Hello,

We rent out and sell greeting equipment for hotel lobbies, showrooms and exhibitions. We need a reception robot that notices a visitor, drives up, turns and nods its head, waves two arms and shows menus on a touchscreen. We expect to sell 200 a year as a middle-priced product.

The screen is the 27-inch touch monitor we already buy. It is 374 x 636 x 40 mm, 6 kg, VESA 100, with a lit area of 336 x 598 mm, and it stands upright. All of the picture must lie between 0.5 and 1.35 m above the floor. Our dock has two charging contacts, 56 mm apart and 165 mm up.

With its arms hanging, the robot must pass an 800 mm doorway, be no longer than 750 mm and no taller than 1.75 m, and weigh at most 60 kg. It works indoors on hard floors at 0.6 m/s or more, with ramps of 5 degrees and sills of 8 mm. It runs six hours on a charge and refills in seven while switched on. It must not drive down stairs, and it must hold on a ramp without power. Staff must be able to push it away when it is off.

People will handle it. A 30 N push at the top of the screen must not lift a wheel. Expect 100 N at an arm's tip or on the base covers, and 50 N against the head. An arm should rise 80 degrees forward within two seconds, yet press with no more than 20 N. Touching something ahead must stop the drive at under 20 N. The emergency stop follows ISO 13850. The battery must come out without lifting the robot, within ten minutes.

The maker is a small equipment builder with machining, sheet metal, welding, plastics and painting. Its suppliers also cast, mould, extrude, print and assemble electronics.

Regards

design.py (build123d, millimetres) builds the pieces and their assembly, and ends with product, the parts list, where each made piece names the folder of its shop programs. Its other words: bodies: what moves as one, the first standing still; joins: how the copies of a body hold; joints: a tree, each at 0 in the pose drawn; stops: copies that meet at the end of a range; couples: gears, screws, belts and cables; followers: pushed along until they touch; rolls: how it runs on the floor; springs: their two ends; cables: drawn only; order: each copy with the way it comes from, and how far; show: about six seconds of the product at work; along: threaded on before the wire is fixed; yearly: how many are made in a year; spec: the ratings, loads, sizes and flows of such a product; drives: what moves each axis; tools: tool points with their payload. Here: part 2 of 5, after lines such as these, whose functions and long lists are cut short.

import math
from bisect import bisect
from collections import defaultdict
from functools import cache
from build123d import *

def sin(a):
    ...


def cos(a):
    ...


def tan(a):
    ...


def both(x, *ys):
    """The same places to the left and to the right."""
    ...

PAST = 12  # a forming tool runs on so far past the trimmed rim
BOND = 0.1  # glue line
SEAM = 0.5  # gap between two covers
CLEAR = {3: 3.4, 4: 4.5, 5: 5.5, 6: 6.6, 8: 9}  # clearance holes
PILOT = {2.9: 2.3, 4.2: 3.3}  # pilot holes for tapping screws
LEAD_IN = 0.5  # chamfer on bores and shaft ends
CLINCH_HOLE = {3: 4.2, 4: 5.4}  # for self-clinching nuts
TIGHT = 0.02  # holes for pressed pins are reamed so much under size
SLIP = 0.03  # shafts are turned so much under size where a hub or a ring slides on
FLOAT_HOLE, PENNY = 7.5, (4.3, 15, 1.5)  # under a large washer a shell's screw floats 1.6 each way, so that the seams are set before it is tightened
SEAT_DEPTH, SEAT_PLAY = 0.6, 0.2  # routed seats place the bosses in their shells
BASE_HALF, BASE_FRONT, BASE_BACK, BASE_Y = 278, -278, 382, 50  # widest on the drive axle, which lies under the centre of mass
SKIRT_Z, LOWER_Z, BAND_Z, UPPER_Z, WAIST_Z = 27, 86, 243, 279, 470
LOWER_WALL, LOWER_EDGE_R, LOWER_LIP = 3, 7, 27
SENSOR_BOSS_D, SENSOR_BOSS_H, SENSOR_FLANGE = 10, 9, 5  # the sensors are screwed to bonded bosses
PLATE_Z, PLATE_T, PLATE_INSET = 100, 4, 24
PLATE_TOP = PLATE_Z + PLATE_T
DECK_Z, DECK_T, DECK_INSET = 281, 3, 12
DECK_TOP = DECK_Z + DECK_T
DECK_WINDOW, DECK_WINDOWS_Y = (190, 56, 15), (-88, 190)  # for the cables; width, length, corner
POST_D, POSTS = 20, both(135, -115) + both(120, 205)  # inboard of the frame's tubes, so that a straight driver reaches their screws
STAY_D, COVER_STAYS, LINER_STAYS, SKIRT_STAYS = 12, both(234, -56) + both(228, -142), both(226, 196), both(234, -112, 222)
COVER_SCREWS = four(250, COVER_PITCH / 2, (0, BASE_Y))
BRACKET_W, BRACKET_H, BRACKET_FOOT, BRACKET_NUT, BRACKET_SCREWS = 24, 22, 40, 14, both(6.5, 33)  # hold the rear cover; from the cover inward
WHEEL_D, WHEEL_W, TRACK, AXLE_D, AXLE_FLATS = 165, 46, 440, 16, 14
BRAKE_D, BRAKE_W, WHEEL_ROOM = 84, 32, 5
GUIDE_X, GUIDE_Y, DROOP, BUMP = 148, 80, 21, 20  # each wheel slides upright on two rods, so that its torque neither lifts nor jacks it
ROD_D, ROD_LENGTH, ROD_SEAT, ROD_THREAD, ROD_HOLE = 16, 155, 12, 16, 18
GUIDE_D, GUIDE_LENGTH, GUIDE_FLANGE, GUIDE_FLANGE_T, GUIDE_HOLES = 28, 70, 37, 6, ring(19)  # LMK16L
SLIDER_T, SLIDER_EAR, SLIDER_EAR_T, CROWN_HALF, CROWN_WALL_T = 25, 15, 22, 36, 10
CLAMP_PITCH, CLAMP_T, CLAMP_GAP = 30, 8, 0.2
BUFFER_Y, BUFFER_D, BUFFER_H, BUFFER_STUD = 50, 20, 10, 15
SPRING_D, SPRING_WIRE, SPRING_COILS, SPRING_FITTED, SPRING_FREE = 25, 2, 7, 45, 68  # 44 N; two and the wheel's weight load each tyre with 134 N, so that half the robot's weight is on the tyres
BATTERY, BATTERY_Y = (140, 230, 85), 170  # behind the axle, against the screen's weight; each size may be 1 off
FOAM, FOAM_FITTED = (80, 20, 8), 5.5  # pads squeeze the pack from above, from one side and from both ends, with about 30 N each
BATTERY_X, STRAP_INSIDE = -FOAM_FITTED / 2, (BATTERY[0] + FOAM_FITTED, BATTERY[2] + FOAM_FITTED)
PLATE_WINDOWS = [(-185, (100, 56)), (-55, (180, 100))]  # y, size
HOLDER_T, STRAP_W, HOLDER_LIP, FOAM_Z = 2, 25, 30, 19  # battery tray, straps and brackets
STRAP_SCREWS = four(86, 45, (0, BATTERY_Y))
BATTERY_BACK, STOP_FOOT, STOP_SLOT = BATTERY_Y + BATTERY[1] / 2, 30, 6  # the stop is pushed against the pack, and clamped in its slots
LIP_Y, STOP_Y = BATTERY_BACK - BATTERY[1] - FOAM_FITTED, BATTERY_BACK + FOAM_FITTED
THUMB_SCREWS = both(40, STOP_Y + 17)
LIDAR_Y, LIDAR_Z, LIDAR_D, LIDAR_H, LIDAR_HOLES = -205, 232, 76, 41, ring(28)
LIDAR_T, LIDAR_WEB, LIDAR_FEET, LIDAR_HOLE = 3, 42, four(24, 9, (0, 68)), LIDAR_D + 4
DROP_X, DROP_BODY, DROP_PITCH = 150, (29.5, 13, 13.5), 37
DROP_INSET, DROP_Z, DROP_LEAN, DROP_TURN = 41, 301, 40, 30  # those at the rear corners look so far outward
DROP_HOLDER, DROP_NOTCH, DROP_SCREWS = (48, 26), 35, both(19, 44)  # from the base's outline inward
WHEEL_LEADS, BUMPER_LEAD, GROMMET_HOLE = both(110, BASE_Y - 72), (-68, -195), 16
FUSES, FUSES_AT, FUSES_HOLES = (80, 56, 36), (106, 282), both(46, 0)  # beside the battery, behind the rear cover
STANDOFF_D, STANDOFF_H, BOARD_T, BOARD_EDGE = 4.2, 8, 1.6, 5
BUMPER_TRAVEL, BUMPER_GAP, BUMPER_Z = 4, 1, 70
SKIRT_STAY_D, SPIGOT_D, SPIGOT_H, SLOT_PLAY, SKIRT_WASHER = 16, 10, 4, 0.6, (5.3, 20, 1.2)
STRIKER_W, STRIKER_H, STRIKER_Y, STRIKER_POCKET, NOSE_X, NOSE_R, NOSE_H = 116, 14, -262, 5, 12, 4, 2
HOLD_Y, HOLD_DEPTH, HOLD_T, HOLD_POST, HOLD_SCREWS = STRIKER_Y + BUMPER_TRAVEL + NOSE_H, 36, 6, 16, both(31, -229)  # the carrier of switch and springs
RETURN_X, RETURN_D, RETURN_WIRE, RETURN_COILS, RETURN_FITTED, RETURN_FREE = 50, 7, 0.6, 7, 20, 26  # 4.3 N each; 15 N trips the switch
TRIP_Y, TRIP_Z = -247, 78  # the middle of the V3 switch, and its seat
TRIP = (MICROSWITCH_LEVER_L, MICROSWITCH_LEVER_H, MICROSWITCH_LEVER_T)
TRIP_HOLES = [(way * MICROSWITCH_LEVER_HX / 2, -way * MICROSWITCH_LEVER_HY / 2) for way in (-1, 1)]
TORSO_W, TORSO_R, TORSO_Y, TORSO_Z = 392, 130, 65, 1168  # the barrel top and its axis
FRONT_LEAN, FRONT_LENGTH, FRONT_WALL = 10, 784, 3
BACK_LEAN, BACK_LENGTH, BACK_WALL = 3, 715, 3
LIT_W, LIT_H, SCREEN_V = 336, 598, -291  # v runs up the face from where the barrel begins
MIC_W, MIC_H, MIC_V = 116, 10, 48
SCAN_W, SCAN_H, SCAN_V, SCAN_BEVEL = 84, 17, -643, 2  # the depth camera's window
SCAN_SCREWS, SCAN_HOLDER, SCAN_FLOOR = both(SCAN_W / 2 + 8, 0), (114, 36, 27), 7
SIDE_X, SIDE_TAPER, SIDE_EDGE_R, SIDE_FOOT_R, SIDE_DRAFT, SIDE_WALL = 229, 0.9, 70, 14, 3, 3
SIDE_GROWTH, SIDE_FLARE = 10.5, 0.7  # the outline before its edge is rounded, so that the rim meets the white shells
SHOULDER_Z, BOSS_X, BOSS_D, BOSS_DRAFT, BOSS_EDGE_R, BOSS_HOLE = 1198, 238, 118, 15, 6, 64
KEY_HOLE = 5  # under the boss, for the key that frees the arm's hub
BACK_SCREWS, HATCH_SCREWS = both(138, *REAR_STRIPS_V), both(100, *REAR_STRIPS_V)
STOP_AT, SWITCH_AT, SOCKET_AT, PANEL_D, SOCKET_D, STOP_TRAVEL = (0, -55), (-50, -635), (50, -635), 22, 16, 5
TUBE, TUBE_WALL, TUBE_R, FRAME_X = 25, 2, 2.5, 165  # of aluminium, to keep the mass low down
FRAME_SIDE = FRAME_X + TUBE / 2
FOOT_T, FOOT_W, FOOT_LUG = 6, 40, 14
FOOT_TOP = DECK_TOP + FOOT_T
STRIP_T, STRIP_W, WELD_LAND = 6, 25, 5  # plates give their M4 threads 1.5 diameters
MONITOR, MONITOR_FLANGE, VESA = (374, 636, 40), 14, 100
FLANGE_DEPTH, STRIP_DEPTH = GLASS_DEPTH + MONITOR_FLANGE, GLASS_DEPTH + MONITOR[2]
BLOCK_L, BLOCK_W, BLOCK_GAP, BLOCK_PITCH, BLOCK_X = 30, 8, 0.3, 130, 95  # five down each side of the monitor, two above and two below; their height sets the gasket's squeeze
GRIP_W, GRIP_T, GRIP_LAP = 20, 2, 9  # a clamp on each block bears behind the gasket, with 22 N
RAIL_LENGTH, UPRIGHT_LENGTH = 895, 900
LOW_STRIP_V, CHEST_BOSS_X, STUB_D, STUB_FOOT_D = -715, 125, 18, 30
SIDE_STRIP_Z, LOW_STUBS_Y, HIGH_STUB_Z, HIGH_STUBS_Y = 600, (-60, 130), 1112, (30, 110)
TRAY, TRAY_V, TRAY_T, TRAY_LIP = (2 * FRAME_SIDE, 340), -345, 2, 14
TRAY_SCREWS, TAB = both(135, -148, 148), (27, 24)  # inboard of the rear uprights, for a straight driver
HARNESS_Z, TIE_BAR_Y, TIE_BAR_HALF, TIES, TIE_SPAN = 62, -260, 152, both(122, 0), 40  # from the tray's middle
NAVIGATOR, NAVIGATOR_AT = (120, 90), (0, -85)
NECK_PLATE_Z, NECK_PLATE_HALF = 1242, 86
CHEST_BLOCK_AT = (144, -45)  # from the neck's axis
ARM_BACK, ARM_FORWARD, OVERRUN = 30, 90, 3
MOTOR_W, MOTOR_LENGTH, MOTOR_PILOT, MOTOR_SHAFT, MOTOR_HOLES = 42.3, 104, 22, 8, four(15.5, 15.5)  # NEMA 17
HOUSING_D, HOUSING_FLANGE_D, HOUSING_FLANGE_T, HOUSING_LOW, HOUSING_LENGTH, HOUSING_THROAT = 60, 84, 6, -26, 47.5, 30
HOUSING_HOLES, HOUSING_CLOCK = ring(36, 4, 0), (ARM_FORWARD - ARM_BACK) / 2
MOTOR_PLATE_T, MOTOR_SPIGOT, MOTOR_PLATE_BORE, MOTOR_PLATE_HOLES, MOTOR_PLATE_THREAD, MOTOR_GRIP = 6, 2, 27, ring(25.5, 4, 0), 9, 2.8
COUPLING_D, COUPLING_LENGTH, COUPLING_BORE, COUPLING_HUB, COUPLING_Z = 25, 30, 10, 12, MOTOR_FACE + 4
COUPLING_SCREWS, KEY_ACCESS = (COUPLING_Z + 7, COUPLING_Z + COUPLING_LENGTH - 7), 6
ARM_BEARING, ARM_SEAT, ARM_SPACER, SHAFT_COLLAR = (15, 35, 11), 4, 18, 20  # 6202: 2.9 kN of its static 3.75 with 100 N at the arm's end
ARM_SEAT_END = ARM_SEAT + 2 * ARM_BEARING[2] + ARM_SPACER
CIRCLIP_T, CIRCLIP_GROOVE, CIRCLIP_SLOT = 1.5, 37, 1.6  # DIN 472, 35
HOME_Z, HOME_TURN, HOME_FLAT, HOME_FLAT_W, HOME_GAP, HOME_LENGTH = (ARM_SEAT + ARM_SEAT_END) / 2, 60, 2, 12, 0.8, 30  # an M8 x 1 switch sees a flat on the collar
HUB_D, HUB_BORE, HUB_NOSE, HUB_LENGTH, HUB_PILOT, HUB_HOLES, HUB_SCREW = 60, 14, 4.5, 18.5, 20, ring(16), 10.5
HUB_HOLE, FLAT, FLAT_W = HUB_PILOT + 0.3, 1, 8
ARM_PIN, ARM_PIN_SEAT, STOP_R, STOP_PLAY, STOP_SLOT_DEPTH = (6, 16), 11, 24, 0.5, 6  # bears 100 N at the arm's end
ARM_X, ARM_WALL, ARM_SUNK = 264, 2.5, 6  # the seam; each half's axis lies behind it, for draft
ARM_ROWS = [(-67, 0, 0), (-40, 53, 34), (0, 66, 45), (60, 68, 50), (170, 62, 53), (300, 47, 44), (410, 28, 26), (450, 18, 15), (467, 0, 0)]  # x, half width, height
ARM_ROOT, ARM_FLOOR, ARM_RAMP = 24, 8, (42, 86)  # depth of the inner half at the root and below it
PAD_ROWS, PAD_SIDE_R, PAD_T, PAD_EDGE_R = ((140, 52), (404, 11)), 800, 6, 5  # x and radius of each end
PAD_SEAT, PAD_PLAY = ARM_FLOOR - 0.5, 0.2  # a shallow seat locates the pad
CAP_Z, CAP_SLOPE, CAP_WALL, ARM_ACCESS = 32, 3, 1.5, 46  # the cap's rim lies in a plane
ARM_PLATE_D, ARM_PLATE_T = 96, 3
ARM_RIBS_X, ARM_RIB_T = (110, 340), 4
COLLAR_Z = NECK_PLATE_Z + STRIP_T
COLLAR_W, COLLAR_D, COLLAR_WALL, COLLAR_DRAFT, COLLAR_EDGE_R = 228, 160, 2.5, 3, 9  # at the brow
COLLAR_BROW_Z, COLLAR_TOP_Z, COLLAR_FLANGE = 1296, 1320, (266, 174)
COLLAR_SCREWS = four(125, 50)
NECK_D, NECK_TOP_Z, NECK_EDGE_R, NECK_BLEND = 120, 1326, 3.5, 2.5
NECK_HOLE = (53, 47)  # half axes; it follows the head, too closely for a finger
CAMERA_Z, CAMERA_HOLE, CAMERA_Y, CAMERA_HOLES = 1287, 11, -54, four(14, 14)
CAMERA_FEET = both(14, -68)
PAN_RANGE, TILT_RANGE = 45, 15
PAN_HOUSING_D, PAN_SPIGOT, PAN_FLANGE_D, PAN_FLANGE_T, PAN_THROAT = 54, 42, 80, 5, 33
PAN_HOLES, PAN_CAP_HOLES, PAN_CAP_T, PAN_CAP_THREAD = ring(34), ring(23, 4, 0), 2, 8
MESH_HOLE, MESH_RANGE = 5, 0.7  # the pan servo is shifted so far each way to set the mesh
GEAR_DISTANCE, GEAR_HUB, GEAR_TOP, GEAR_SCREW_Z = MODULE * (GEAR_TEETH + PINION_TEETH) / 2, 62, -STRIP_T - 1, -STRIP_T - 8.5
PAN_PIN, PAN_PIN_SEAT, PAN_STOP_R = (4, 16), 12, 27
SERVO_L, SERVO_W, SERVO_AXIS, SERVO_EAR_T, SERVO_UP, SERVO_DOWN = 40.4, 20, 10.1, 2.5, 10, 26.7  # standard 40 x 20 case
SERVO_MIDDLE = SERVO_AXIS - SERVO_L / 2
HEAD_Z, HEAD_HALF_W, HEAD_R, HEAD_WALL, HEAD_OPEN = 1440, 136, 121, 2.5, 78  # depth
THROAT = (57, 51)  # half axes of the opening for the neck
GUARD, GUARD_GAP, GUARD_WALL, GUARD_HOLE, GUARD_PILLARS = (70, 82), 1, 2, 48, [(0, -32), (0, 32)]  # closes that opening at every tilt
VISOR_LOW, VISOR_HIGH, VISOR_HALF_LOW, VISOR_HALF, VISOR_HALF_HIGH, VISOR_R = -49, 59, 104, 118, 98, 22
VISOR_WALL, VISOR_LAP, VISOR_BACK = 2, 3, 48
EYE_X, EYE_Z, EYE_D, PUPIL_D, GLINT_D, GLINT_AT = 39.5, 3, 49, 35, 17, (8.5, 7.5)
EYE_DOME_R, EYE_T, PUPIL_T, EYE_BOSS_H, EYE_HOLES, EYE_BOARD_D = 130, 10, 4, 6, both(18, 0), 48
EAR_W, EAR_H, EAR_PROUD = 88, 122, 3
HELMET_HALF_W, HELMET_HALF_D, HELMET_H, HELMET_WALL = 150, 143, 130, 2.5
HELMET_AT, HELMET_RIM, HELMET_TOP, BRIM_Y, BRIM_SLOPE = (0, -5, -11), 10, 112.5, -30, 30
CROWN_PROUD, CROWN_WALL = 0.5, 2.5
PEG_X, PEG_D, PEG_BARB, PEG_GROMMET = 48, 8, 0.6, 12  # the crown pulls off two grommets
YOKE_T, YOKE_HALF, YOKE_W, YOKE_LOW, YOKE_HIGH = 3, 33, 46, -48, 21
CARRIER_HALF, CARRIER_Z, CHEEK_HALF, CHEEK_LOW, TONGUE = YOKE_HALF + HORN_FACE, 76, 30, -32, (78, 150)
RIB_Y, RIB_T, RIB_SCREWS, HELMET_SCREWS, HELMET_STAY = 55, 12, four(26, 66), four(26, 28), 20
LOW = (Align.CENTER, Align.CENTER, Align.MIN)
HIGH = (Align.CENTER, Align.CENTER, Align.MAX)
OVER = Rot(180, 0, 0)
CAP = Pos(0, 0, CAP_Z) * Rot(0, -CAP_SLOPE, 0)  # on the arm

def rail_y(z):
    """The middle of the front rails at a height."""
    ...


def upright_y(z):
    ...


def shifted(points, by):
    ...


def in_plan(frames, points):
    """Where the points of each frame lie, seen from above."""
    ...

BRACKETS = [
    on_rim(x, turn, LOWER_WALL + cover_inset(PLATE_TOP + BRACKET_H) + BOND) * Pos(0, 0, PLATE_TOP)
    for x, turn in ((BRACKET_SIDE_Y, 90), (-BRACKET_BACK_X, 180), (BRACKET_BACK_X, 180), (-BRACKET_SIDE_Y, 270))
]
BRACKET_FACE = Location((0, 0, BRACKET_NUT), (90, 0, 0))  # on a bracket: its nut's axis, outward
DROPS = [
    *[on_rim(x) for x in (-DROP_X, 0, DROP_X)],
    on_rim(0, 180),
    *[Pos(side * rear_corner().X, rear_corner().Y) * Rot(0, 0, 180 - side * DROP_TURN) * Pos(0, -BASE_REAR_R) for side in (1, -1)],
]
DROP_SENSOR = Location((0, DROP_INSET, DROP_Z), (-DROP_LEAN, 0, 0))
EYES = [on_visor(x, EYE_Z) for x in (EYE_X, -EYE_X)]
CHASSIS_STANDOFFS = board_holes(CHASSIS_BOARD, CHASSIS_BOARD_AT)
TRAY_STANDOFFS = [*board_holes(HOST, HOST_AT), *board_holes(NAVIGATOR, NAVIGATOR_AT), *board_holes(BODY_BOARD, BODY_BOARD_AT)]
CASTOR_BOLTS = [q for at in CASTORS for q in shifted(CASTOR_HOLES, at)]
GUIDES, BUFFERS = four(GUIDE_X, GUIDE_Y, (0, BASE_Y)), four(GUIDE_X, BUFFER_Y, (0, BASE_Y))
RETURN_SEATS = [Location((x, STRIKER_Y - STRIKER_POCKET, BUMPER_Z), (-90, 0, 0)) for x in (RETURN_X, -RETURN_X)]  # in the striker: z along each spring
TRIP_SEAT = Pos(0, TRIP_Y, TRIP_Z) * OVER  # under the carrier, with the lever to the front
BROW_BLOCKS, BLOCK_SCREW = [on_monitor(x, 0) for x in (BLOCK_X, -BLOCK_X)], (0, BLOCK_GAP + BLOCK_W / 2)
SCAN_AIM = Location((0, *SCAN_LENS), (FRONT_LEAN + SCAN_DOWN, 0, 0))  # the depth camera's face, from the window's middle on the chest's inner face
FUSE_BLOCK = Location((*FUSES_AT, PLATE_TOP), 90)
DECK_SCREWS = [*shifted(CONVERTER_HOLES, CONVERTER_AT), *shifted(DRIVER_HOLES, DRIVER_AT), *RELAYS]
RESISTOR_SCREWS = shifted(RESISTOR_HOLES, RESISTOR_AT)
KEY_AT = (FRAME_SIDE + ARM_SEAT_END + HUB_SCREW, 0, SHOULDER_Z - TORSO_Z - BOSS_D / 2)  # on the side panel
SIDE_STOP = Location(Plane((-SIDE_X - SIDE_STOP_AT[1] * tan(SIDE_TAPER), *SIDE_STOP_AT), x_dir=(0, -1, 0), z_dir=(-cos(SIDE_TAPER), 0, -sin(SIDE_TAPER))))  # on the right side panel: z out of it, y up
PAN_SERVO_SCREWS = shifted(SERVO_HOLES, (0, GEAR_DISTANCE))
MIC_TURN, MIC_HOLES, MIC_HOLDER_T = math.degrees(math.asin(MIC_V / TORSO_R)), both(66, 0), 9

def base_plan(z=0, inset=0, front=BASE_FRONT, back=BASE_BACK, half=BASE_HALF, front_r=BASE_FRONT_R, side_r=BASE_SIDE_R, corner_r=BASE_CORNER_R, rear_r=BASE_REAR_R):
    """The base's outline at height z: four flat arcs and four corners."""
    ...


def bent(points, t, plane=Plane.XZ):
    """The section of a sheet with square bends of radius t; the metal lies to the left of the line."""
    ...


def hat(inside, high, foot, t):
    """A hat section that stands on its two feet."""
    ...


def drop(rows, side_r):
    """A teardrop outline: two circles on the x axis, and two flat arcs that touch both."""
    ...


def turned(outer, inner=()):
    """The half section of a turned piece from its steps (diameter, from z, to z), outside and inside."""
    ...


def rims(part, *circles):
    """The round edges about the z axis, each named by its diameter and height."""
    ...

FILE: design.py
@cache
def side_body(inset):
    """The left side panel, about the barrel's axis, with the boss that the arm lies on."""
    r, foot = TORSO_R + SIDE_GROWTH - inset, WAIST_Z + 2 + inset - TORSO_Z
    ahead, behind, low = FRONT_LEAN + SIDE_FLARE, BACK_LEAN + SIDE_FLARE, foot - PAST
    front, back = (-r * cos(ahead), r * sin(ahead)), (r * cos(behind), r * sin(behind))
    with BuildPart() as p:
        with BuildSketch(Plane.YZ.offset(SIDE_X - 2 * SIDE_EDGE_R)):
            with BuildLine():
                ThreePointArc(front, (0, r), back)
                Polyline(back, (back[0] + (back[1] - low) * tan(behind), low), (front[0] - (front[1] - low) * tan(ahead), low), front)
            make_face()
        extrude(amount=3 * SIDE_EDGE_R, dir=(1, 0, 0))
        split(bisect_by=Plane((SIDE_X - inset, 0, 0), z_dir=(cos(SIDE_TAPER), 0, -sin(SIDE_TAPER))), keep=Keep.BOTTOM)
        split(bisect_by=Plane((TORSO_W / 2, 0, foot), z_dir=(-sin(SIDE_DRAFT), 0, cos(SIDE_DRAFT))))
        fillet(p.faces().sort_by(Axis.X)[-1].edges().sort_by(Axis.Z)[1:], SIDE_EDGE_R - inset)
        fillet(p.faces().sort_by(Axis.Z)[0].edges().sort_by(Axis.X)[1:], SIDE_FOOT_R - inset)
        split(bisect_by=Plane.YZ.offset(TORSO_W / 2 - PAST))
        with BuildPart(Plane.YZ.offset(BOSS_X - inset)) as boss:
            top = BOSS_D / 2 - inset * tan(45 - BOSS_DRAFT / 2)
            with Locations((0, SHOULDER_Z - TORSO_Z)):
                Cone(top + 30 * tan(BOSS_DRAFT), top, 30, align=HIGH)
            fillet(boss.faces().sort_by(Axis.X)[-1].edges(), BOSS_EDGE_R - inset)
    return p.part


def side_seat(z):
    """How far out the floor of a boss's seat lies in a side panel."""
    return SIDE_X - SIDE_WALL + (z - TORSO_Z) * tan(SIDE_TAPER) + SEAT_DEPTH


SIDE_SEATS = [(side_seat(z), y - TORSO_Y, z - TORSO_Z) for z, ys in ((HIGH_STUB_Z, HIGH_STUBS_Y), (SIDE_STRIP_Z, LOW_STUBS_Y)) for y in ys]


@cache
def make_left_side():
    with BuildPart() as p:
        add(side_body(0))
        split(bisect_by=Plane.YZ.offset(TORSO_W / 2 + SEAM))
        add(side_body(SIDE_WALL), mode=Mode.SUBTRACT)
        with Locations(Location((BOSS_X, 0, SHOULDER_Z - TORSO_Z), (0, 90, 0))):
            Hole(BOSS_HOLE / 2, 10)
        with Locations(KEY_AT):
            Hole(KEY_HOLE / 2, 8)
        with Locations(*[Location(q, (0, 90, 0)) for q in SIDE_SEATS]):
            Cylinder(STUB_FOOT_D / 2 + SEAT_PLAY, SIDE_WALL, align=HIGH, mode=Mode.SUBTRACT)
    return p.part


def make_right_side():
    with BuildPart() as p:
        add(make_left_side().mirror(Plane.YZ))
        with Locations(SIDE_STOP):
            Hole(PANEL_D / 2 + 0.15, 10)
    return p.part


def stub(length):
    """A boss that is bonded into its seat in a shell by its wide foot, and screwed to the frame at z = 0.."""
    with BuildPart() as p:
        Cylinder(STUB_D / 2, length - 8, align=LOW)
        with Locations((0, 0, length - 8)):
            Cone(STUB_D / 2, STUB_FOOT_D / 2, 5, align=LOW)
        with Locations((0, 0, length)):
            Cylinder(STUB_FOOT_D / 2, 3, align=HIGH)
        Hole(PILOT[4.2] / 2, 18)
    return p.part


def make_chest_boss():
    return stub(STRIP_DEPTH - FRONT_WALL + SEAT_DEPTH - BOND)


def make_high_side_boss():
    return stub(side_seat(HIGH_STUB_Z) - FRAME_SIDE - STRIP_T - BOND)


def make_low_side_boss():
    return stub(side_seat(SIDE_STRIP_Z) - FRAME_SIDE - STRIP_T - BOND)


def make_chest_block():
    """Bonded under the barrel."""
    with BuildPart() as p:
        with Locations((4, CHEST_BLOCK_AT[1] - 5, 0)), Locations((-4, 0, 0)):
            Box(20, 34, 60, align=LOW)
        with Locations(Location((0, 0, TORSO_Z - COLLAR_Z), (0, 90, 0))):
            Cylinder(TORSO_R - FRONT_WALL - BOND, 40, mode=Mode.INTERSECT)
        with Locations((0, CHEST_BLOCK_AT[1])):
            Hole(PILOT[4.2] / 2, 18)
    return p.part


@cache
def make_bezel_block():
    """Bonded into the chest along the monitor's edge."""
    with BuildPart() as p:
        with Locations(BLOCK_SCREW):
            Box(BLOCK_L, BLOCK_W, FLANGE_DEPTH - FRONT_WALL - BOND, align=LOW)
            Hole(PILOT[2.9] / 2, 14)
    return p.part


def make_brow_block():
    """The same above the screen, where the chest curves into the barrel.."""
    with BuildPart() as p:
        add(make_bezel_block())
        with Locations(Location((0, -SCREEN_V - MONITOR[1] / 2, FLANGE_DEPTH - TORSO_R), (0, 90, 0))):
            Cylinder(TORSO_R - FRONT_WALL - BOND, 2 * BLOCK_L, mode=Mode.INTERSECT)
    return p.part


def make_monitor_clamp():
    """Its screw draws the chest toward the monitor's flange, until the clamp lies on its block.."""
    with BuildPart() as p:
        with BuildSketch():
            with Locations((0, -GRIP_LAP)):
                RectangleRounded(GRIP_W, GRIP_LAP + BLOCK_GAP + BLOCK_W, 2, align=(Align.CENTER, Align.MIN))
            with Locations(BLOCK_SCREW):
                Circle(CLEAR[3] / 2, mode=Mode.SUBTRACT)
        extrude(amount=GRIP_T)
    return p.part


def make_depth_camera_holder():
    """A fork with slanted tops for the camera's ears, bonded round the window."""
    ears, sill = SCAN_AIM * Pos(0, 0, -SENSOR_BOSS_H), -(SCAN_H + 1) / 2
    with BuildPart() as p:
        with Locations((0, sill - SCAN_FLOOR, 0)):
            Box(*SCAN_HOLDER, align=(Align.CENTER, Align.MIN, Align.MAX))
        split(bisect_by=Plane(ears))
        with Locations((0, sill, 0)):
            Box(DEPTH_CAMERA[0] + 1, *SCAN_HOLDER[1:], align=(Align.CENTER, Align.MIN, Align.MAX), mode=Mode.SUBTRACT)
        with Locations(ears), Locations(*SCAN_SCREWS):
            Hole(PILOT[2.9] / 2, 10)
    return p.part


def make_microphone_holder():
    """Bonded behind the upper slot, with a sound port for each microphone; its back lies on z = 0."""
    r = TORSO_R - FRONT_WALL - BOND
    with BuildPart() as p:
        Box(2 * MIC_HOLES[0][0] + 12, 18, 2 * MIC_HOLDER_T, align=LOW)
        with Locations(Location((0, 0, MIC_HOLDER_T - r), (0, 90, 0))):
            Cylinder(r, 2 * MIC_W, mode=Mode.INTERSECT)
        with GridLocations(30, 0, 4, 1):
            Hole(1.5, 20)
        with Locations(*MIC_HOLES):
            Hole(PILOT[2.9] / 2, 20)
    return p.part


@cache
def collar_body(inset):
    """About the neck's axis, standing on z = 0: an arched pad and the ring that the head nests in."""
    brow, top, half = COLLAR_BROW_Z - COLLAR_Z, COLLAR_TOP_Z - COLLAR_Z, COLLAR_D / 2
    arch, spread = (half**2 + (top - brow) ** 2) / (2 * (top - brow)), brow * tan(COLLAR_DRAFT) - inset
    with BuildPart() as p:
        with BuildSketch():
            Rectangle(COLLAR_W + 2 * spread, COLLAR_D + 2 * spread)
        extrude(amount=top + 5, taper=COLLAR_DRAFT)
        with Locations(Location((0, 0, top - arch), (0, 90, 0))):
            Cylinder(arch - inset, 2 * COLLAR_W, mode=Mode.INTERSECT)
        fillet([e for e in p.edges().filter_by(Axis.X) if e.center().Z > 1], 2 * COLLAR_EDGE_R - inset)
        fillet([e for e in p.edges() if e.center().Z > 1 and abs(e.center().X) > 1], COLLAR_EDGE_R - inset)
        with BuildPart() as neck_ring:
            high = NECK_TOP_Z - COLLAR_Z - inset
            Cone(NECK_D / 2 - inset + high * tan(COLLAR_DRAFT), NECK_D / 2 - inset, high, align=LOW)
            fillet(neck_ring.faces().sort_by(Axis.Z)[-1].edges(), NECK_EDGE_R - inset)
        fillet([e for e in p.edges().filter_by(GeomType.BSPLINE) if abs(math.hypot(e.center().X, e.center().Y) - NECK_D / 2) < 5], NECK_BLEND + inset)
    return p.part


def neck_hole():
    with BuildSketch() as s:
        Ellipse(*NECK_HOLE)
    return s.sketch


def make_collar():
    with BuildPart() as p:
        add(collar_body(0))
        Box(*COLLAR_FLANGE, COLLAR_WALL, align=LOW)
        add(collar_body(COLLAR_WALL), mode=Mode.SUBTRACT)
        extrude(neck_hole(), 100, mode=Mode.SUBTRACT)
        with Locations(*COLLAR_SCREWS):
            Hole(CLEAR[4] / 2, 10)
        with Locations(Location((0, -COLLAR_D / 2, CAMERA_Z - COLLAR_Z), (90, 0, 0))):
            Hole(CAMERA_HOLE / 2, 10)
    return p.part


# ================================================================ head shells
@cache
def ball(inset):
    """The head: an ellipse turned about the tilt axis."""
    with BuildPart() as p:
        with BuildSketch(Plane.XZ):
            with BuildLine():
                arc = EllipticalCenterArc((0, 0), HEAD_HALF_W - inset, HEAD_R - inset, start_angle=0, arc_size=180)
                Line(arc @ 0, arc @ 1)
            make_face()
        revolve(axis=Axis.X)
    return p.part


def visor_outline():
    with BuildSketch(Plane.XZ) as s:
        corners = [(VISOR_HALF_LOW, VISOR_LOW), (VISOR_HALF, 5), (VISOR_HALF_HIGH, VISOR_HIGH)]
        Polygon(*corners, *[(-x, z) for x, z in corners[::-1]], align=None)
        fillet([v for v in s.vertices() if abs(v.X) > VISOR_HALF - 1], 110)
        fillet(s.vertices().group_by(Axis.Y)[0] + s.vertices().group_by(Axis.Y)[-1], VISOR_R)
    return s.sketch


def throat_outline():
    with BuildSketch() as s:
        Ellipse(*THROAT)
    return s.sketch


@cache
def make_rear_head_shell():
    """Half the ball, drawn facing -y."""
    with BuildPart() as p:
        add(ball(0))
        split(bisect_by=Plane.XZ.offset(SEAM / 2))
        add(ball(HEAD_WALL), mode=Mode.SUBTRACT)
        split(bisect_by=Plane.XY.offset(HEAD_OPEN), keep=Keep.BOTTOM)
        extrude(throat_outline(), -2 * HEAD_R, mode=Mode.SUBTRACT)
    return p.part


def make_face_shell():
    with BuildPart() as p:
        add(make_rear_head_shell())
        extrude(visor_outline(), 2 * HEAD_R, dir=(0, -1, 0), mode=Mode.SUBTRACT)
    return p.part


STOP_PLATE_Z = YOKE_LOW - YOKE_T


def make_throat_guard():
    """Hangs under the stop plate and turns with the neck."""
    with BuildPart() as p:
        with BuildSketch(Plane.XY.offset(STOP_PLATE_Z)):
            Ellipse(*GUARD)
        extrude(amount=-HEAD_R)
        add(ball(HEAD_WALL + GUARD_GAP + GUARD_WALL), mode=Mode.SUBTRACT)
        with Locations(Pos(0, 0, STOP_PLATE_Z)), Locations(*GUARD_PILLARS):
            Cylinder(5, HEAD_R, align=HIGH)
            Hole(PILOT[2.9] / 2, 9)
        add(ball(HEAD_WALL + GUARD_GAP), mode=Mode.INTERSECT)
        Hole(GUARD_HOLE / 2, HEAD_R)
    return p.part


def make_visor():
    with BuildPart() as p:
        with Locations((0, -VISOR_BACK, (VISOR_LOW + VISOR_HIGH) / 2)):
            Box(2 * HEAD_HALF_W, HEAD_R, VISOR_HIGH - VISOR_LOW + 2 * VISOR_LAP, align=(Align.CENTER, Align.MAX, Align.CENTER))
        add(ball(HEAD_WALL + BOND), mode=Mode.INTERSECT)
        add(ball(HEAD_WALL + BOND + VISOR_WALL), mode=Mode.SUBTRACT)
        with Locations(*EYES):
            Hole(EYE_D / 2 + BOND, 15)
    return p.part


def pupil_outline(grow):
    """The pupil, with the glint left out of it."""
    with BuildSketch(Plane.XY.offset(-PUPIL_T)) as s:
        Circle(PUPIL_D / 2 + grow)
        with Locations(GLINT_AT):
            Circle(GLINT_D / 2 - grow, mode=Mode.SUBTRACT)
        fillet([v for v in s.vertices() if abs((Vector(v) - Vector(GLINT_AT)).length - GLINT_D / 2 + grow) < 1e-3 and abs(Vector(v).length - PUPIL_D / 2 - grow) < 1e-3], 0.6 + grow)
    return s.sketch


@cache
def make_eye_lens():
    """Opal light guide, flush with the visor and lit from behind."""
    with BuildPart() as p:
        Cylinder(EYE_D / 2, EYE_T, align=HIGH)
        with Locations(Location((0, 0, -EYE_DOME_R), (90, 0, 0))):
            Sphere(EYE_DOME_R - BOND, rotation=(0, 0, -90), mode=Mode.INTERSECT)
        extrude(pupil_outline(BOND), PUPIL_T, dir=(0, 0, 1), mode=Mode.SUBTRACT)
        with Locations(Pos(0, 0, -EYE_T)), Locations(*EYE_HOLES):
            Cylinder(3.5, EYE_BOSS_H, align=HIGH)
        with Locations(Pos(0, 0, -EYE_T - EYE_BOSS_H)), Locations(*EYE_HOLES):
            Hole(PILOT[2.9] / 2, 9)
    return p.part


def make_pupil():
    with BuildPart() as p:
        extrude(pupil_outline(0), PUPIL_T, dir=(0, 0, 1))
        with Locations(Location((0, 0, -EYE_DOME_R), (90, 0, 0))):
            Sphere(EYE_DOME_R - BOND, rotation=(0, 0, -90), mode=Mode.INTERSECT)
    return p.part


def ear_outline():
    with BuildSketch(Plane.YZ) as s:
        SlotOverall(EAR_H, EAR_W, rotation=90)
    return s.sketch


@cache
def make_ear_half():
    """The oval ear parts with the head shells, so that the head opens."""
    with BuildPart() as p:
        extrude(ear_outline(), 2 * HEAD_R, dir=(1, 0, 0))
        add(ball(-EAR_PROUD), mode=Mode.INTERSECT)
        add(ball(-BOND), mode=Mode.SUBTRACT)
        split(bisect_by=Plane.XZ.offset(SEAM / 2))
    return p.part


@cache
def make_head_rib():
    """Bonded along the top of each head shell."""
    with BuildPart() as p:
        with Locations((0, -RIB_Y - 30, CARRIER_Z)):
            Box(110, 60, RIB_T, align=HIGH)
        add(ball(HEAD_WALL + BOND), mode=Mode.INTERSECT)
        with Locations(Pos(0, 0, CARRIER_Z)), Locations(*[q for q in RIB_SCREWS if q[1] < 0]):
            Hole(PILOT[4.2] / 2, 20)
    return p.part


def ellipsoid(inset):
    stretch = Matrix([[HELMET_HALF_W - inset, 0, 0, 0], [0, HELMET_HALF_D - inset, 0, 0], [0, 0, HELMET_H - inset, 0], [0, 0, 0, 1]])
    return Solid.make_sphere(1).rotate(Axis.Y, 90).rotate(Axis.X, 180).transform_geometry(stretch)


@cache
def dome(inset):
    """The upper half of the helmet's ellipsoid."""
    with BuildPart() as p:
        add(ellipsoid(inset))
        split(bisect_by=Plane.XY.offset(2))
    return p.part


@cache
def helmet_body(inset):
    with BuildPart() as p:
        add(dome(inset))
        split(bisect_by=Plane.XY.offset(HELMET_TOP - inset), keep=Keep.BOTTOM)
    return p.part


BRIM = Plane((0, BRIM_Y, HELMET_RIM), x_dir=(1, 0, 0), z_dir=(0, sin(BRIM_SLOPE), cos(BRIM_SLOPE)))


def make_helmet():
    with BuildPart() as p:
        add(helmet_body(0))
        split(bisect_by=Plane.XY.offset(HELMET_RIM))
        add(helmet_body(HELMET_WALL), mode=Mode.SUBTRACT)
        split(bisect_by=BRIM)
        with Locations(Pos(0, -HELMET_AT[1], HELMET_TOP)), Locations(*HELMET_SCREWS):
            Hole(CLEAR[4] / 2, 10)
        with Locations(Pos(0, 0, HELMET_TOP)), Locations(*both(PEG_X, 0)):
            Hole(PEG_GROMMET / 2, 10)
    return p.part


def make_crown():
    """The cap over the helmet's screws."""
    with BuildPart() as p:
        add(dome(-CROWN_PROUD))
        split(bisect_by=Plane.XY.offset(HELMET_TOP + BOND))
        add(dome(CROWN_WALL - CROWN_PROUD), mode=Mode.SUBTRACT)
    return p.part


def make_crown_peg():
    """Bonded under the crown."""
    r, seat, under = PEG_D / 2, HELMET_TOP + 2, HELMET_TOP - HELMET_WALL - 2
    with BuildPart() as p:
        with BuildSketch(Plane.XZ.shift_origin((PEG_X, 0, 0))):
            Polygon((0, HELMET_H), (0, under - 5), (r - 1, under - 5), (r + PEG_BARB, under - 1), (r, under), (r, seat), (PEG_D, seat), (PEG_D, HELMET_H), align=None)
        revolve(axis=Axis((PEG_X, 0, 0), (0, 0, 1)))
        add(dome(CROWN_WALL - CROWN_PROUD + BOND), mode=Mode.INTERSECT)
    return p.part


# ================================================================ arm shells
def arm_line(column, inset):
    """Half width (1) or height (2) of the arm as a function of x, moved in by inset."""
    middle, half = (ARM_ROWS[0][0] + ARM_ROWS[-1][0]) / 2, (ARM_ROWS[-1][0] - ARM_ROWS[0][0]) / 2
    turns = [math.degrees(math.acos((middle - r[0]) / half)) for r in ARM_ROWS]
    curve = Edge.make_spline([(a, r[column]) for a, r in zip(turns, ARM_ROWS)], parameters=turns)
    line = [Vector(middle - half * cos(q.X), q.Y) for q in (curve.position_at(k / 300) for k in range(301))]
    before, after = Vector(line[1].X, -line[1].Y), Vector(line[-2].X, -line[-2].Y)
    points = [q + (b - a).normalized().cross(Vector(0, 0, inset)) for a, q, b in zip([before, *line], line, [*line[1:], after])]

    def at(x):
        i = bisect([q.X for q in points], x)
        a, b = points[i - 1], points[i]
        return a.Y + (b.Y - a.Y) * (x - a.X) / (b.X - a.X)

    return at


def fullness(x):
    """The inner half's height against the outer one's: steep round the root, flat along the blade."""
    return 0.5 + 0.9 / (1 + math.exp((x - 45) / 26)) + 0.4 / (1 + math.exp((400 - x) / 40))


@cache
def arm_body(inset, inner=False):
    """Half an arm over its seam z = 0, lofted through ellipses. The inner half has a flat floor, with a ramp to the root."""
    width, height, outer = arm_line(1, inset), arm_line(2, inset), arm_line(2, 0)
    start, end = ARM_ROWS[0][0] + inset, ARM_ROWS[-1][0] - inset
    sections = []
    for turn in range(2, 180, 4):
        x = (start + end) / 2 - (end - start) / 2 * cos(turn)
        full, w, h = fullness(x) if inner else 1, width(x), height(x)
        if inner:
            h = full * h - (1 - full) * min(outer(x) - h, inset)
        sections.append(Wire([Edge.make_spline([(x, w * sin(a), -ARM_SUNK * full - h * cos(a)) for a in range(0, 360, 15)], periodic=True, parameters=list(range(25)))]))
    with BuildPart() as p:
        add(Solid.make_loft(sections))
        if inner:
            with BuildSketch(Plane.XZ):
                with BuildLine():
                    a, b = (ARM_RAMP[0], ARM_ROOT - inset), (ARM_RAMP[1], ARM_FLOOR - inset)
                    Spline(a, b, tangents=((1, 0), (1, 0)))
                    Polyline(b, (end + PAST, b[1]), (end + PAST, 99), (start - PAST, 99), (start - PAST, a[1]), a)
                make_face()
            extrude(amount=99, both=True, mode=Mode.SUBTRACT)
        split(bisect_by=Plane.XY.offset(-1 if inset > 0 else 0))
    return p.part


@cache
def make_arm_outer():
    with BuildPart() as p:
        add(arm_body(0))
        add(arm_body(ARM_WALL), mode=Mode.SUBTRACT)
        Hole(ARM_ACCESS / 2, 99)  # to the hub's screws, under the cap
    return p.part


def pad_seat():
    return drop([(x, r + PAD_PLAY) for x, r in PAD_ROWS], PAD_SIDE_R + PAD_PLAY).moved(Pos(0, 0, PAD_SEAT))


@cache
def make_arm_inner():
    with BuildPart() as p:
        add(arm_body(0, True))
        add(arm_body(ARM_WALL, True), mode=Mode.SUBTRACT)
        extrude(pad_seat(), PAD_T, dir=(0, 0, 1), mode=Mode.SUBTRACT)
        Hole(HUB_HOLE / 2, 99)
        with Locations(*HUB_HOLES):
            Hole(CLEAR[4] / 2, 99)
    return p.part


def cap_outline():
    """Where the cap is trimmed, before its wall runs out to an edge."""
    return section(arm_body(-BOND - CAP_WALL / 3).moved(CAP.inverse()), Plane.XY)


@cache
def make_arm_cap():
    with BuildPart() as p:
        add(arm_body(-BOND - CAP_WALL).moved(CAP.inverse()))
        extrude(cap_outline(), CAP_Z, dir=(0, 0, 1), mode=Mode.INTERSECT)
        add(arm_body(-BOND).moved(CAP.inverse()), mode=Mode.SUBTRACT)
    return p.part


def make_arm_pad():
    with BuildPart() as p:
        extrude(drop(PAD_ROWS, PAD_SIDE_R), PAD_T)
        fillet(p.faces().sort_by(Axis.Z)[-1].edges(), PAD_EDGE_R)
    return p.part


@cache
def arm_rib(x):
    """Bonded across the seam: it wedges into both halves and brings their edges in line.."""
    with BuildPart() as p:
        for side, half in ((1, arm_body(ARM_WALL)), (-1, arm_body(ARM_WALL, True).moved(OVER))):
            with BuildPart():
                with Locations((x, 0, 0)):
                    Box(ARM_RIB_T, 200, 99, align=LOW if side > 0 else HIGH)
                add(half, mode=Mode.INTERSECT)
    return p.part


def make_upper_arm_rib():
    return arm_rib(ARM_RIBS_X[0])


def make_lower_arm_rib():
    return arm_rib(ARM_RIBS_X[1])


def make_arm_plate():
    """Carries the hub's load out to the inner shell's wall.."""
    with BuildPart() as p:
        with BuildSketch():
            Circle(ARM_PLATE_D / 2)
            split(bisect_by=Plane.YZ.offset(ARM_RAMP[0] - 1), keep=Keep.BOTTOM)
            Circle(HUB_HOLE / 2, mode=Mode.SUBTRACT)
            with Locations(*HUB_HOLES):
                Circle(CLEAR[4] / 2, mode=Mode.SUBTRACT)
        extrude(amount=ARM_PLATE_T)
    return p.part


# ================================================================ chassis
def make_chassis_plate():
    brake_x, wheel_x = (TRACK - WHEEL_W) / 2 - BRAKE_W - 3, (TRACK - WHEEL_W) / 2 - WHEEL_ROOM
    bays = [(WHEEL_LEADS[0][0] - 8, CROWN_HALF + 3), (brake_x, BRAKE_D / 2 + 8), (wheel_x, WHEEL_D / 2 + WHEEL_ROOM)]  # for the motor's lead and the slider, for the brake, and for the wheel
    with BuildPart() as p:
        with BuildSketch():
            add(base_plan(0, PLATE_INSET))
            with BuildSketch(mode=Mode.SUBTRACT) as wells:
                for x, half in bays:
                    with Locations(*both(x + BASE_HALF / 2, BASE_Y)):
                        Rectangle(BASE_HALF, 2 * half)
                fillet(wells.vertices(), 4)
            for y, size in PLATE_WINDOWS:
                with Locations((0, y)):
                    RectangleRounded(*size, 15, mode=Mode.SUBTRACT)
            holes = {CLEAR[8]: POSTS, CLEAR[6]: CASTOR_BOLTS, CLEAR[5]: COVER_STAYS + LINER_STAYS + SKIRT_STAYS, GROMMET_HOLE: [*WHEEL_LEADS, BUMPER_LEAD], ROD_HOLE: GUIDES}
            units = [q for at in GUIDES for q in shifted(GUIDE_HOLES, at)] + in_plan([FUSE_BLOCK], FUSES_HOLES) + in_plan(BRACKETS, BRACKET_SCREWS)
            taps = {6: BUFFERS, 4: STRAP_SCREWS + THUMB_SCREWS + HOLD_SCREWS + shifted(LIDAR_FEET, (0, LIDAR_Y)) + units}
            for d, places in (holes | taps).items():
                with Locations(*places):
                    Circle(d / 2, mode=Mode.SUBTRACT)
        extrude(amount=PLATE_T)
    return p.part


def make_deck():
    with BuildPart() as p:
        with BuildSketch():
            add(base_plan(0, DECK_INSET))
            with Locations(*[(0, y) for y in DECK_WINDOWS_Y]):
                RectangleRounded(*DECK_WINDOW, mode=Mode.SUBTRACT)
            with Locations(*DROPS):
                RectangleRounded(DROP_BODY[0], 2 * DROP_NOTCH, 2, mode=Mode.SUBTRACT)
            holes = {CLEAR[8]: POSTS, FLOAT_HOLE: COVER_SCREWS, CLEAR[3]: in_plan(DROPS, DROP_SCREWS), STANDOFF_D: CHASSIS_STANDOFFS + RESISTOR_SCREWS, CLINCH_HOLE[4]: DECK_SCREWS}
            for d, places in holes.items():
                with Locations(*places):
                    Circle(d / 2, mode=Mode.SUBTRACT)
        extrude(amount=DECK_T)
    return p.part


def make_drop_holder():
    """A fork with slanted tops for the sensor's ears; drawn where it stands on the deck."""
    width, length = DROP_HOLDER
    ears = DROP_SENSOR * Pos(0, 0, -2)
    with BuildPart() as p:
        with Locations((0, DROP_INSET, DECK_TOP)):
            Box(width, length, DROP_Z - DECK_TOP + 3, align=LOW)
        split(bisect_by=Plane(ears), keep=Keep.BOTTOM)
        with Locations((0, DROP_INSET - length / 2 + 5, DECK_TOP)):
            Box(DROP_BODY[0] + SEAM, length, 2 * length, align=LOW, mode=Mode.SUBTRACT)
        with Locations(ears), GridLocations(DROP_PITCH, 0, 2, 1):
            Hole(PILOT[2.9] / 2, 9)
        with Locations(Pos(0, 0, DECK_TOP)), Locations(*DROP_SCREWS):
            Hole(PILOT[2.9] / 2, 8)
    return p.part


def make_cover_bracket():
    with BuildPart() as p:
        extrude(bent([(0, BRACKET_H), (0, 0), (BRACKET_FOOT, 0)], HOLDER_T, Plane.YZ), BRACKET_W / 2, both=True)
        with Locations(*BRACKET_SCREWS):
            Hole(CLEAR[4] / 2)
        with Locations(BRACKET_FACE):
            Hole(CLINCH_HOLE[4] / 2)
    return p.part


def pillar(d, length, thread):
    """A round spacer, tapped three diameters deep at both ends."""
    with BuildPart() as p:
        revolve(turned([(d, 0, length)], [(thread, 0, 3 * thread), (thread, length - 3 * thread, length)]), Axis.Z)
        chamfer(rims(p.part, (d, 0), (d, length)), LEAD_IN)
    return p.part


def make_post():
    return pillar(POST_D, DECK_Z - PLATE_TOP, 8)


def make_cover_stay():
    return pillar(STAY_D, BAND_Z - LOWER_WALL - PLATE_TOP, 5)


def make_liner_stay():
    return pillar(STAY_D, BAND_Z - PLATE_TOP, 5)


def make_skirt_stay():
    """The screw clamps its washer on the spigot, and leaves the skirt free to slide."""
    length = PLATE_Z - SKIRT_Z
    with BuildPart() as p:
        add(pillar(SKIRT_STAY_D, length, 5))
        revolve(turned([(SKIRT_STAY_D, 0, SPIGOT_H)], [(SPIGOT_D, 0, SPIGOT_H)]), Axis.Z, mode=Mode.SUBTRACT)
        chamfer(rims(p.part, (SPIGOT_D, 0), (SKIRT_STAY_D, SPIGOT_H)), LEAD_IN)
    return p.part

def make_bumper_carrier():
    """Drawn where it hangs under the plate: a post for each spring, and a pad for the switch. It is shifted on its screws to set the switch."""
    from_face = (Align.CENTER, Align.MIN, Align.MAX)
    with BuildPart() as p:
        with Locations((0, HOLD_Y, PLATE_Z)):
            Box(STRIKER_W, HOLD_DEPTH, HOLD_T, align=from_face)
            Box(TRIP[0] + 6, TRIP[1] + 4, PLATE_Z - TRIP_Z, align=from_face)
            with GridLocations(2 * RETURN_X, 0, 2, 1):
                Box(HOLD_POST, HOLD_POST, PLATE_Z - BUMPER_Z + STRIKER_H / 2, align=from_face)
        with Locations(*RETURN_SEATS):
            Cylinder((RETURN_D + 1) / 2, RETURN_FITTED, align=LOW, mode=Mode.SUBTRACT)
        with Locations(*HOLD_SCREWS):
            Hole(FLOAT_HOLE / 2, PLATE_Z)
        with Locations(TRIP_SEAT), Locations(*TRIP_HOLES):
            Hole(PILOT[2.9] / 2, 11)
    return p.part


def make_bumper_spring():
    return sleeve(RETURN_D - 2 * RETURN_WIRE, (RETURN_D, 0, RETURN_FITTED))


SPRING_SEAT, CLAMP_FACE, CROWN_FACE = PLATE_Z - SPRING_FITTED, (WHEEL_D - AXLE_FLATS) / 2 + CLAMP_GAP, (WHEEL_D + AXLE_FLATS) / 2 + 9
SLIDER_LOW, ROD_Z = SPRING_SEAT - SLIDER_EAR_T, SPRING_SEAT - ROD_SEAT


def slider_outline():
    """Seen from the side, with y = 0 on the floor: the crown over the axle, a shoulder for each buffer, and an ear for each rod and its spring."""
    shoulder, waist, end, jaw = PLATE_Z - BUFFER_H - BUMP, BUFFER_Y + BUFFER_D / 2 + 3, GUIDE_Y + SLIDER_EAR, CROWN_HALF - CROWN_WALL_T
    half = [(CROWN_HALF, CROWN_FACE), (CROWN_HALF, shoulder), (waist, shoulder), (waist, SPRING_SEAT), (end, SPRING_SEAT), (end, SLIDER_LOW), (waist - 4, SLIDER_LOW), (jaw, SPRING_SEAT), (jaw, CLAMP_FACE)]
    with BuildSketch() as s:
        Polygon(*half[::-1], *[(-x, y) for x, y in half], align=None)
        fillet(s.vertices(), 3)
        with Locations((0, (WHEEL_D - AXLE_FLATS) / 2)):
            RectangleRounded(AXLE_D + 0.1, 2 * AXLE_FLATS, 3, mode=Mode.SUBTRACT)
    return s.sketch


def make_wheel_slider():
    with BuildPart() as p:
        extrude(slider_outline(), SLIDER_T / 2, both=True)
        with Locations(Location((0, SPRING_SEAT, 0), (-90, 0, 0))):
            with GridLocations(CLAMP_PITCH, 0, 2, 1):
                Hole(3)
            with GridLocations(2 * GUIDE_Y, 0, 2, 1):
                CounterBoreHole(CLEAR[8] / 2, ROD_D / 2, ROD_SEAT)
                CounterSinkHole(ROD_D / 2, ROD_D / 2 + LEAD_IN, 1, 90)
    return p.part


def make_axle_clamp():
    with BuildPart() as p:
        with BuildSketch():
            RectangleRounded(CLAMP_PITCH + 16, SLIDER_T, 3)
            with GridLocations(CLAMP_PITCH, 0, 2, 1):
                Circle(CLEAR[6] / 2, mode=Mode.SUBTRACT)
        extrude(amount=CLAMP_T)
    return p.part


def make_wheel_spring():
    with BuildPart() as p:
        revolve(turned([(SPRING_D, 0, SPRING_FITTED)], [(SPRING_D - 2 * SPRING_WIRE, 0, SPRING_FITTED)]), Axis.Z)
    return p.part


def make_battery_tray():
    """With a lip in front only: the battery slides in from behind, under the straps."""
    front, back, wide = LIP_Y - HOLDER_T, STOP_Y + STOP_FOOT, STRAP_SCREWS[0][0] + 9
    with BuildPart() as p:
        extrude(bent([(front, HOLDER_LIP), (front, 0), (back, 0)], HOLDER_T, Plane.YZ), BATTERY[0] / 2, both=True)
        with BuildSketch():
            with Locations(*[(0, y) for _, y in STRAP_SCREWS[:2]]):
                RectangleRounded(2 * wide, STRAP_W, 2)
        extrude(amount=HOLDER_T)
        with Locations(*STRAP_SCREWS, *THUMB_SCREWS):
            Hole(CLEAR[4] / 2)
    return p.part


def make_battery_stop():
    with BuildPart() as p:
        extrude(bent([(STOP_Y, HOLDER_LIP), (STOP_Y, 0), (STOP_Y + STOP_FOOT, 0)], HOLDER_T, Plane.YZ), THUMB_SCREWS[0][0] + 12, both=True)
        with BuildSketch():
            with Locations(*THUMB_SCREWS):
                SlotCenterToCenter(STOP_SLOT, CLEAR[4], rotation=90)
        extrude(amount=HOLDER_T, mode=Mode.SUBTRACT)
    return p.part


def make_battery_pad():
    """Drawn as thick as it is cut; z = 0 is its bonded face."""
    with BuildPart() as p:
        with BuildSketch():
            RectangleRounded(*FOAM[:2], 3)
        extrude(amount=FOAM[2])
    return p.part


def make_battery_strap():
    with BuildPart() as p:
        extrude(hat(*STRAP_INSIDE, 22, HOLDER_T), STRAP_W / 2, both=True)
        with Locations(*both(STRAP_SCREWS[0][0], 0)):
            Hole(CLEAR[4] / 2)
    return p.part


def make_lidar_bracket():
    """A Z: the shelf, the web with a window for the cables, and the foot."""
    high = LIDAR_Z - PLATE_TOP - LIDAR_T
    with BuildPart() as p:
        extrude(bent([(-30, high), (LIDAR_WEB, high), (LIDAR_WEB, 0), (LIDAR_FEET[1][1] + 7, 0)], LIDAR_T, Plane.YZ), 35, both=True)
        with Locations(*LIDAR_FEET):
            Hole(CLEAR[4] / 2)
        with Locations(*LIDAR_HOLES):
            Hole(CLEAR[3] / 2)
        Hole(8)
        with Locations(Location((0, LIDAR_WEB, high - 28), (90, 0, 0))):
            Hole(16, 2 * LIDAR_T)
    return p.part


# ================================================================ welded frame
def tube(length, lean):
    """Square tube along z, with its foot sawn level."""
    with BuildPart() as p:
        with BuildSketch(Plane.XY.offset(-TUBE)):
            RectangleRounded(TUBE, TUBE, TUBE_R)
            RectangleRounded(TUBE - 2 * TUBE_WALL, TUBE - 2 * TUBE_WALL, TUBE_R - TUBE_WALL, mode=Mode.SUBTRACT)
        extrude(amount=length + TUBE)
        split(bisect_by=Plane((0, 0, 0), z_dir=(0, -sin(lean), cos(lean))))
    return p.part


def make_front_rail():
    return tube(RAIL_LENGTH, FRONT_LEAN)


def make_rear_upright():
    return tube(UPRIGHT_LENGTH, -BACK_LEAN)


def make_frame_foot():
    """The left one, with a lug for each post; the right one is the same plate turned over."""
    front, back = rail_y(FOOT_TOP) - TUBE / 2 - WELD_LAND, upright_y(FOOT_TOP) + TUBE / 2 + WELD_LAND
    posts = [(x - FRAME_X, y) for x, y in POSTS if x > 0]
    with BuildPart() as p:
        with BuildSketch() as s:
            with Locations((0, (front + back) / 2)):
                RectangleRounded(FOOT_W, back - front, 6)
            for x, y in posts:
                with Locations((x / 2 - FOOT_LUG / 2, y)):
                    RectangleRounded(FOOT_LUG - x, 3 * FOOT_LUG, FOOT_LUG - 4)
            fillet([v for v in s.vertices() for _, y in posts if abs(v.X + FOOT_W / 2) < 1e-3 and abs(abs(v.Y - y) - 1.5 * FOOT_LUG) < 1e-3], 5)
            with Locations(*posts):
                Circle(CLEAR[8] / 2, mode=Mode.SUBTRACT)
        extrude(amount=FOOT_T)
    return p.part


def make_tray_tab():
    """Welded to a rail's inner face, flush with its back; x = 0 is that face."""
    with BuildPart() as p:
        with BuildSketch() as s:
            Rectangle(*TAB, align=(Align.MAX, Align.CENTER))
            fillet(s.vertices().group_by(Axis.X)[0], 6)
            with Locations((TRAY_SCREWS[0][0] - FRAME_X + TUBE / 2, 0)):
                Circle(2, mode=Mode.SUBTRACT)
        extrude(amount=STRIP_T)
    return p.part


def strip(holes):
    """A flat bar that laps both tubes; holes: diameter and distance from the middle."""
    with BuildPart() as p:
        with BuildSketch():
            RectangleRounded(2 * (FRAME_SIDE - WELD_LAND), STRIP_W, 2)
            for d, x in holes:
                with Locations(*both(x, 0)):
                    Circle(d / 2, mode=Mode.SUBTRACT)
        extrude(amount=STRIP_T)
    return p.part


def make_front_strip():
    return strip([(CLEAR[4], VESA / 2), (FLOAT_HOLE, CHEST_BOSS_X)])


def make_rear_strip():
    return strip([(4, BACK_SCREWS[0][0]), (4, HATCH_SCREWS[0][0])])


def make_side_strip():
    front, back = rail_y(SIDE_STRIP_Z) - WELD_LAND, upright_y(SIDE_STRIP_Z) + WELD_LAND
    with BuildPart() as p:
        with BuildSketch():
            with Locations(((front + back) / 2, 0)):
                RectangleRounded(back - front, STRIP_W, 2)
            with Locations(*[(y, 0) for y in LOW_STUBS_Y]):
                Circle(FLOAT_HOLE / 2, mode=Mode.SUBTRACT)
        extrude(amount=STRIP_T)
    return p.part


def make_shoulder_plate():
    """About the shoulder's axis: x to the back, y up."""
    low, knee, top = HIGH_STUB_Z - 14, SHOULDER_Z - 8, NECK_PLATE_Z
    corners = [(rail_y(low) - WELD_LAND, low), (upright_y(low) + WELD_LAND, low), (upright_y(knee) + WELD_LAND, knee), (TORSO_Y + 70, top), (rail_y(top) - WELD_LAND, top)]
    with BuildPart() as p:
        with BuildSketch():
            Polygon(*shifted(corners, (-TORSO_Y, -SHOULDER_Z)), align=None)
            Circle(HOUSING_D / 2 + 0.15, mode=Mode.SUBTRACT)
            with PolarLocations(HOUSING_HOLES[0][0], 4, -HOUSING_CLOCK):
                Circle(2, mode=Mode.SUBTRACT)
            with Locations(*[(y - TORSO_Y, HIGH_STUB_Z - SHOULDER_Z) for y in HIGH_STUBS_Y]):
                Circle(FLOAT_HOLE / 2, mode=Mode.SUBTRACT)
            with Locations((20, -58)):
                SlotOverall(110, 26, mode=Mode.SUBTRACT)
        extrude(amount=STRIP_T)
    return p.part


def make_neck_plate():
    reach = PAN_RANGE + OVERRUN
    with BuildPart() as p:
        with BuildSketch():
            RectangleRounded(2 * (FRAME_SIDE + STRIP_T + WELD_LAND), 2 * NECK_PLATE_HALF, 8)
            Circle(PAN_SPIGOT / 2 + 0.15, mode=Mode.SUBTRACT)
            SlotArc(Edge.make_circle(PAN_STOP_R, start_angle=270 - reach, end_angle=270 + reach), PAN_PIN[0] + STOP_PLAY, mode=Mode.SUBTRACT)
            with Locations((SERVO_MIDDLE, GEAR_DISTANCE)):
                Rectangle(SERVO_L + 0.6, SERVO_W + 0.6 + 2 * MESH_RANGE, mode=Mode.SUBTRACT)
            with Locations(*both(80, 0)):
                RectangleRounded(56, 130, 12, mode=Mode.SUBTRACT)
            for d, places in {4: PAN_HOLES + COLLAR_SCREWS + CAMERA_FEET, MESH_HOLE: PAN_SERVO_SCREWS, FLOAT_HOLE: both(*CHEST_BLOCK_AT)}.items():
                with Locations(*places):
                    Circle(d / 2, mode=Mode.SUBTRACT)
        extrude(amount=STRIP_T)
    return p.part


def make_electronics_tray():
    half = TRAY[1] / 2
    with BuildPart() as p:
        extrude(bent([(-half, TRAY_LIP), (-half, 0), (half, 0), (half, TRAY_LIP)], TRAY_T, Plane.YZ), TRAY[0] / 2, both=True)
        with Locations(*TRAY_SCREWS):
            Hole(CLEAR[4] / 2)
        with Locations(*TRAY_STANDOFFS):
            Hole(STANDOFF_D / 2)
        with BuildSketch():
            with Locations(*both(108, NAVIGATOR_AT[1])):
                RectangleRounded(60, 110, 12)
            SlotOverall(260, 30)
        extrude(amount=TRAY_T, mode=Mode.SUBTRACT)
    return p.part


TIE_BAR_TOP = HARNESS_Z - 3.5


def make_tie_bar():
    """Welded across the front rails; both harnesses are tied to it, so that no plug carries their weight."""
    with BuildPart() as p:
        extrude(hat(2 * (TIE_BAR_HALF - TRAY_T), TIE_BAR_TOP - TRAY_T, FRAME_SIDE - WELD_LAND - TIE_BAR_HALF + TRAY_T, TRAY_T), 10, both=True)
        with Locations(*TIES), GridLocations(TIE_SPAN, 0, 2, 1):
            Box(2.5, 6, 3 * HARNESS_Z, mode=Mode.SUBTRACT)
    return p.part


# ================================================================ shoulder unit; z = 0 is the shoulder plate's inner face
def radial(turn, z):
    return Rot(0, 0, turn) * Location((0, 0, z), (0, 90, 0))


KEY_HOLES = [radial(side * HOUSING_CLOCK, z) for side in (1, -1) for z in COUPLING_SCREWS]  # a key reaches the coupling's screws through these, with the arm hanging
HOME_SEATS = [radial(side * HOME_TURN, HOME_Z) for side in (1, -1)]  # for the left and for the right shoulder


def make_shoulder_housing():
    d, flange_top = ARM_BEARING[1], STRIP_T + HOUSING_FLANGE_T
    outer = [(HOUSING_D, HOUSING_LOW, HOUSING_LENGTH), (HOUSING_FLANGE_D, STRIP_T, flange_top)]
    inner = [(HOUSING_THROAT, HOUSING_LOW, ARM_SEAT), (d, ARM_SEAT, HOUSING_LENGTH), (CIRCLIP_GROOVE, ARM_SEAT_END, ARM_SEAT_END + CIRCLIP_SLOT)]
    with BuildPart() as p:
        revolve(turned(outer, inner), Axis.Z)
        chamfer(rims(p.part, (HOUSING_D, HOUSING_LOW), (HOUSING_THROAT, HOUSING_LOW), (d, HOUSING_LENGTH), (HOUSING_D, HOUSING_LENGTH)), LEAD_IN)
        with Locations(*HOUSING_HOLES):
            Hole(CLEAR[4] / 2)
        with Locations(Pos(0, 0, HOUSING_LOW)), Locations(*MOTOR_PLATE_HOLES):
            Hole(1.5, MOTOR_PLATE_THREAD)
        with Locations((-STOP_R, 0, HOUSING_LENGTH)):
            Hole((ARM_PIN[0] - TIGHT) / 2, ARM_PIN_SEAT)
        for d, places in ((KEY_ACCESS, KEY_HOLES), (8, HOME_SEATS)):
            with Locations(*places):
                Cylinder(d / 2, HOUSING_D, align=LOW, mode=Mode.SUBTRACT)
    return p.part


def make_motor_plate():
    """z = 0 is the gearhead's face. With it the motor comes off inward."""
    top = MOTOR_PLATE_T + MOTOR_SPIGOT
    with BuildPart() as p:
        revolve(turned([(HOUSING_D, 0, MOTOR_PLATE_T), (HOUSING_THROAT - SLIP, MOTOR_PLATE_T, top)], [(MOTOR_PILOT + 0.1, 0, MOTOR_GRIP), (MOTOR_PLATE_BORE, MOTOR_GRIP, top)]), Axis.Z)
        chamfer(rims(p.part, (HOUSING_D, 0), (MOTOR_PILOT + 0.1, 0), (HOUSING_THROAT - SLIP, top)), LEAD_IN)
        with Locations(*MOTOR_PLATE_HOLES):
            Hole(CLEAR[3] / 2)
        with Locations(Pos(0, 0, MOTOR_PLATE_T)), Locations(*MOTOR_HOLES):
            CounterBoreHole(CLEAR[3] / 2, 3, MOTOR_PLATE_T - MOTOR_GRIP)
    return p.part


SHAFT_START, SHAFT_END = COUPLING_Z + COUPLING_LENGTH - COUPLING_HUB, ARM_SEAT_END + HUB_LENGTH
SHAFT_STEPS = [  # coupling, bearing, collar, bearing, hub
    (COUPLING_BORE - SLIP, SHAFT_START, ARM_SEAT), (ARM_BEARING[0], ARM_SEAT, ARM_SEAT + ARM_BEARING[2]), (SHAFT_COLLAR, ARM_SEAT + ARM_BEARING[2], ARM_SEAT_END - ARM_BEARING[2]),
    (ARM_BEARING[0], ARM_SEAT_END - ARM_BEARING[2], ARM_SEAT_END), (HUB_BORE - SLIP, ARM_SEAT_END, SHAFT_END),
]
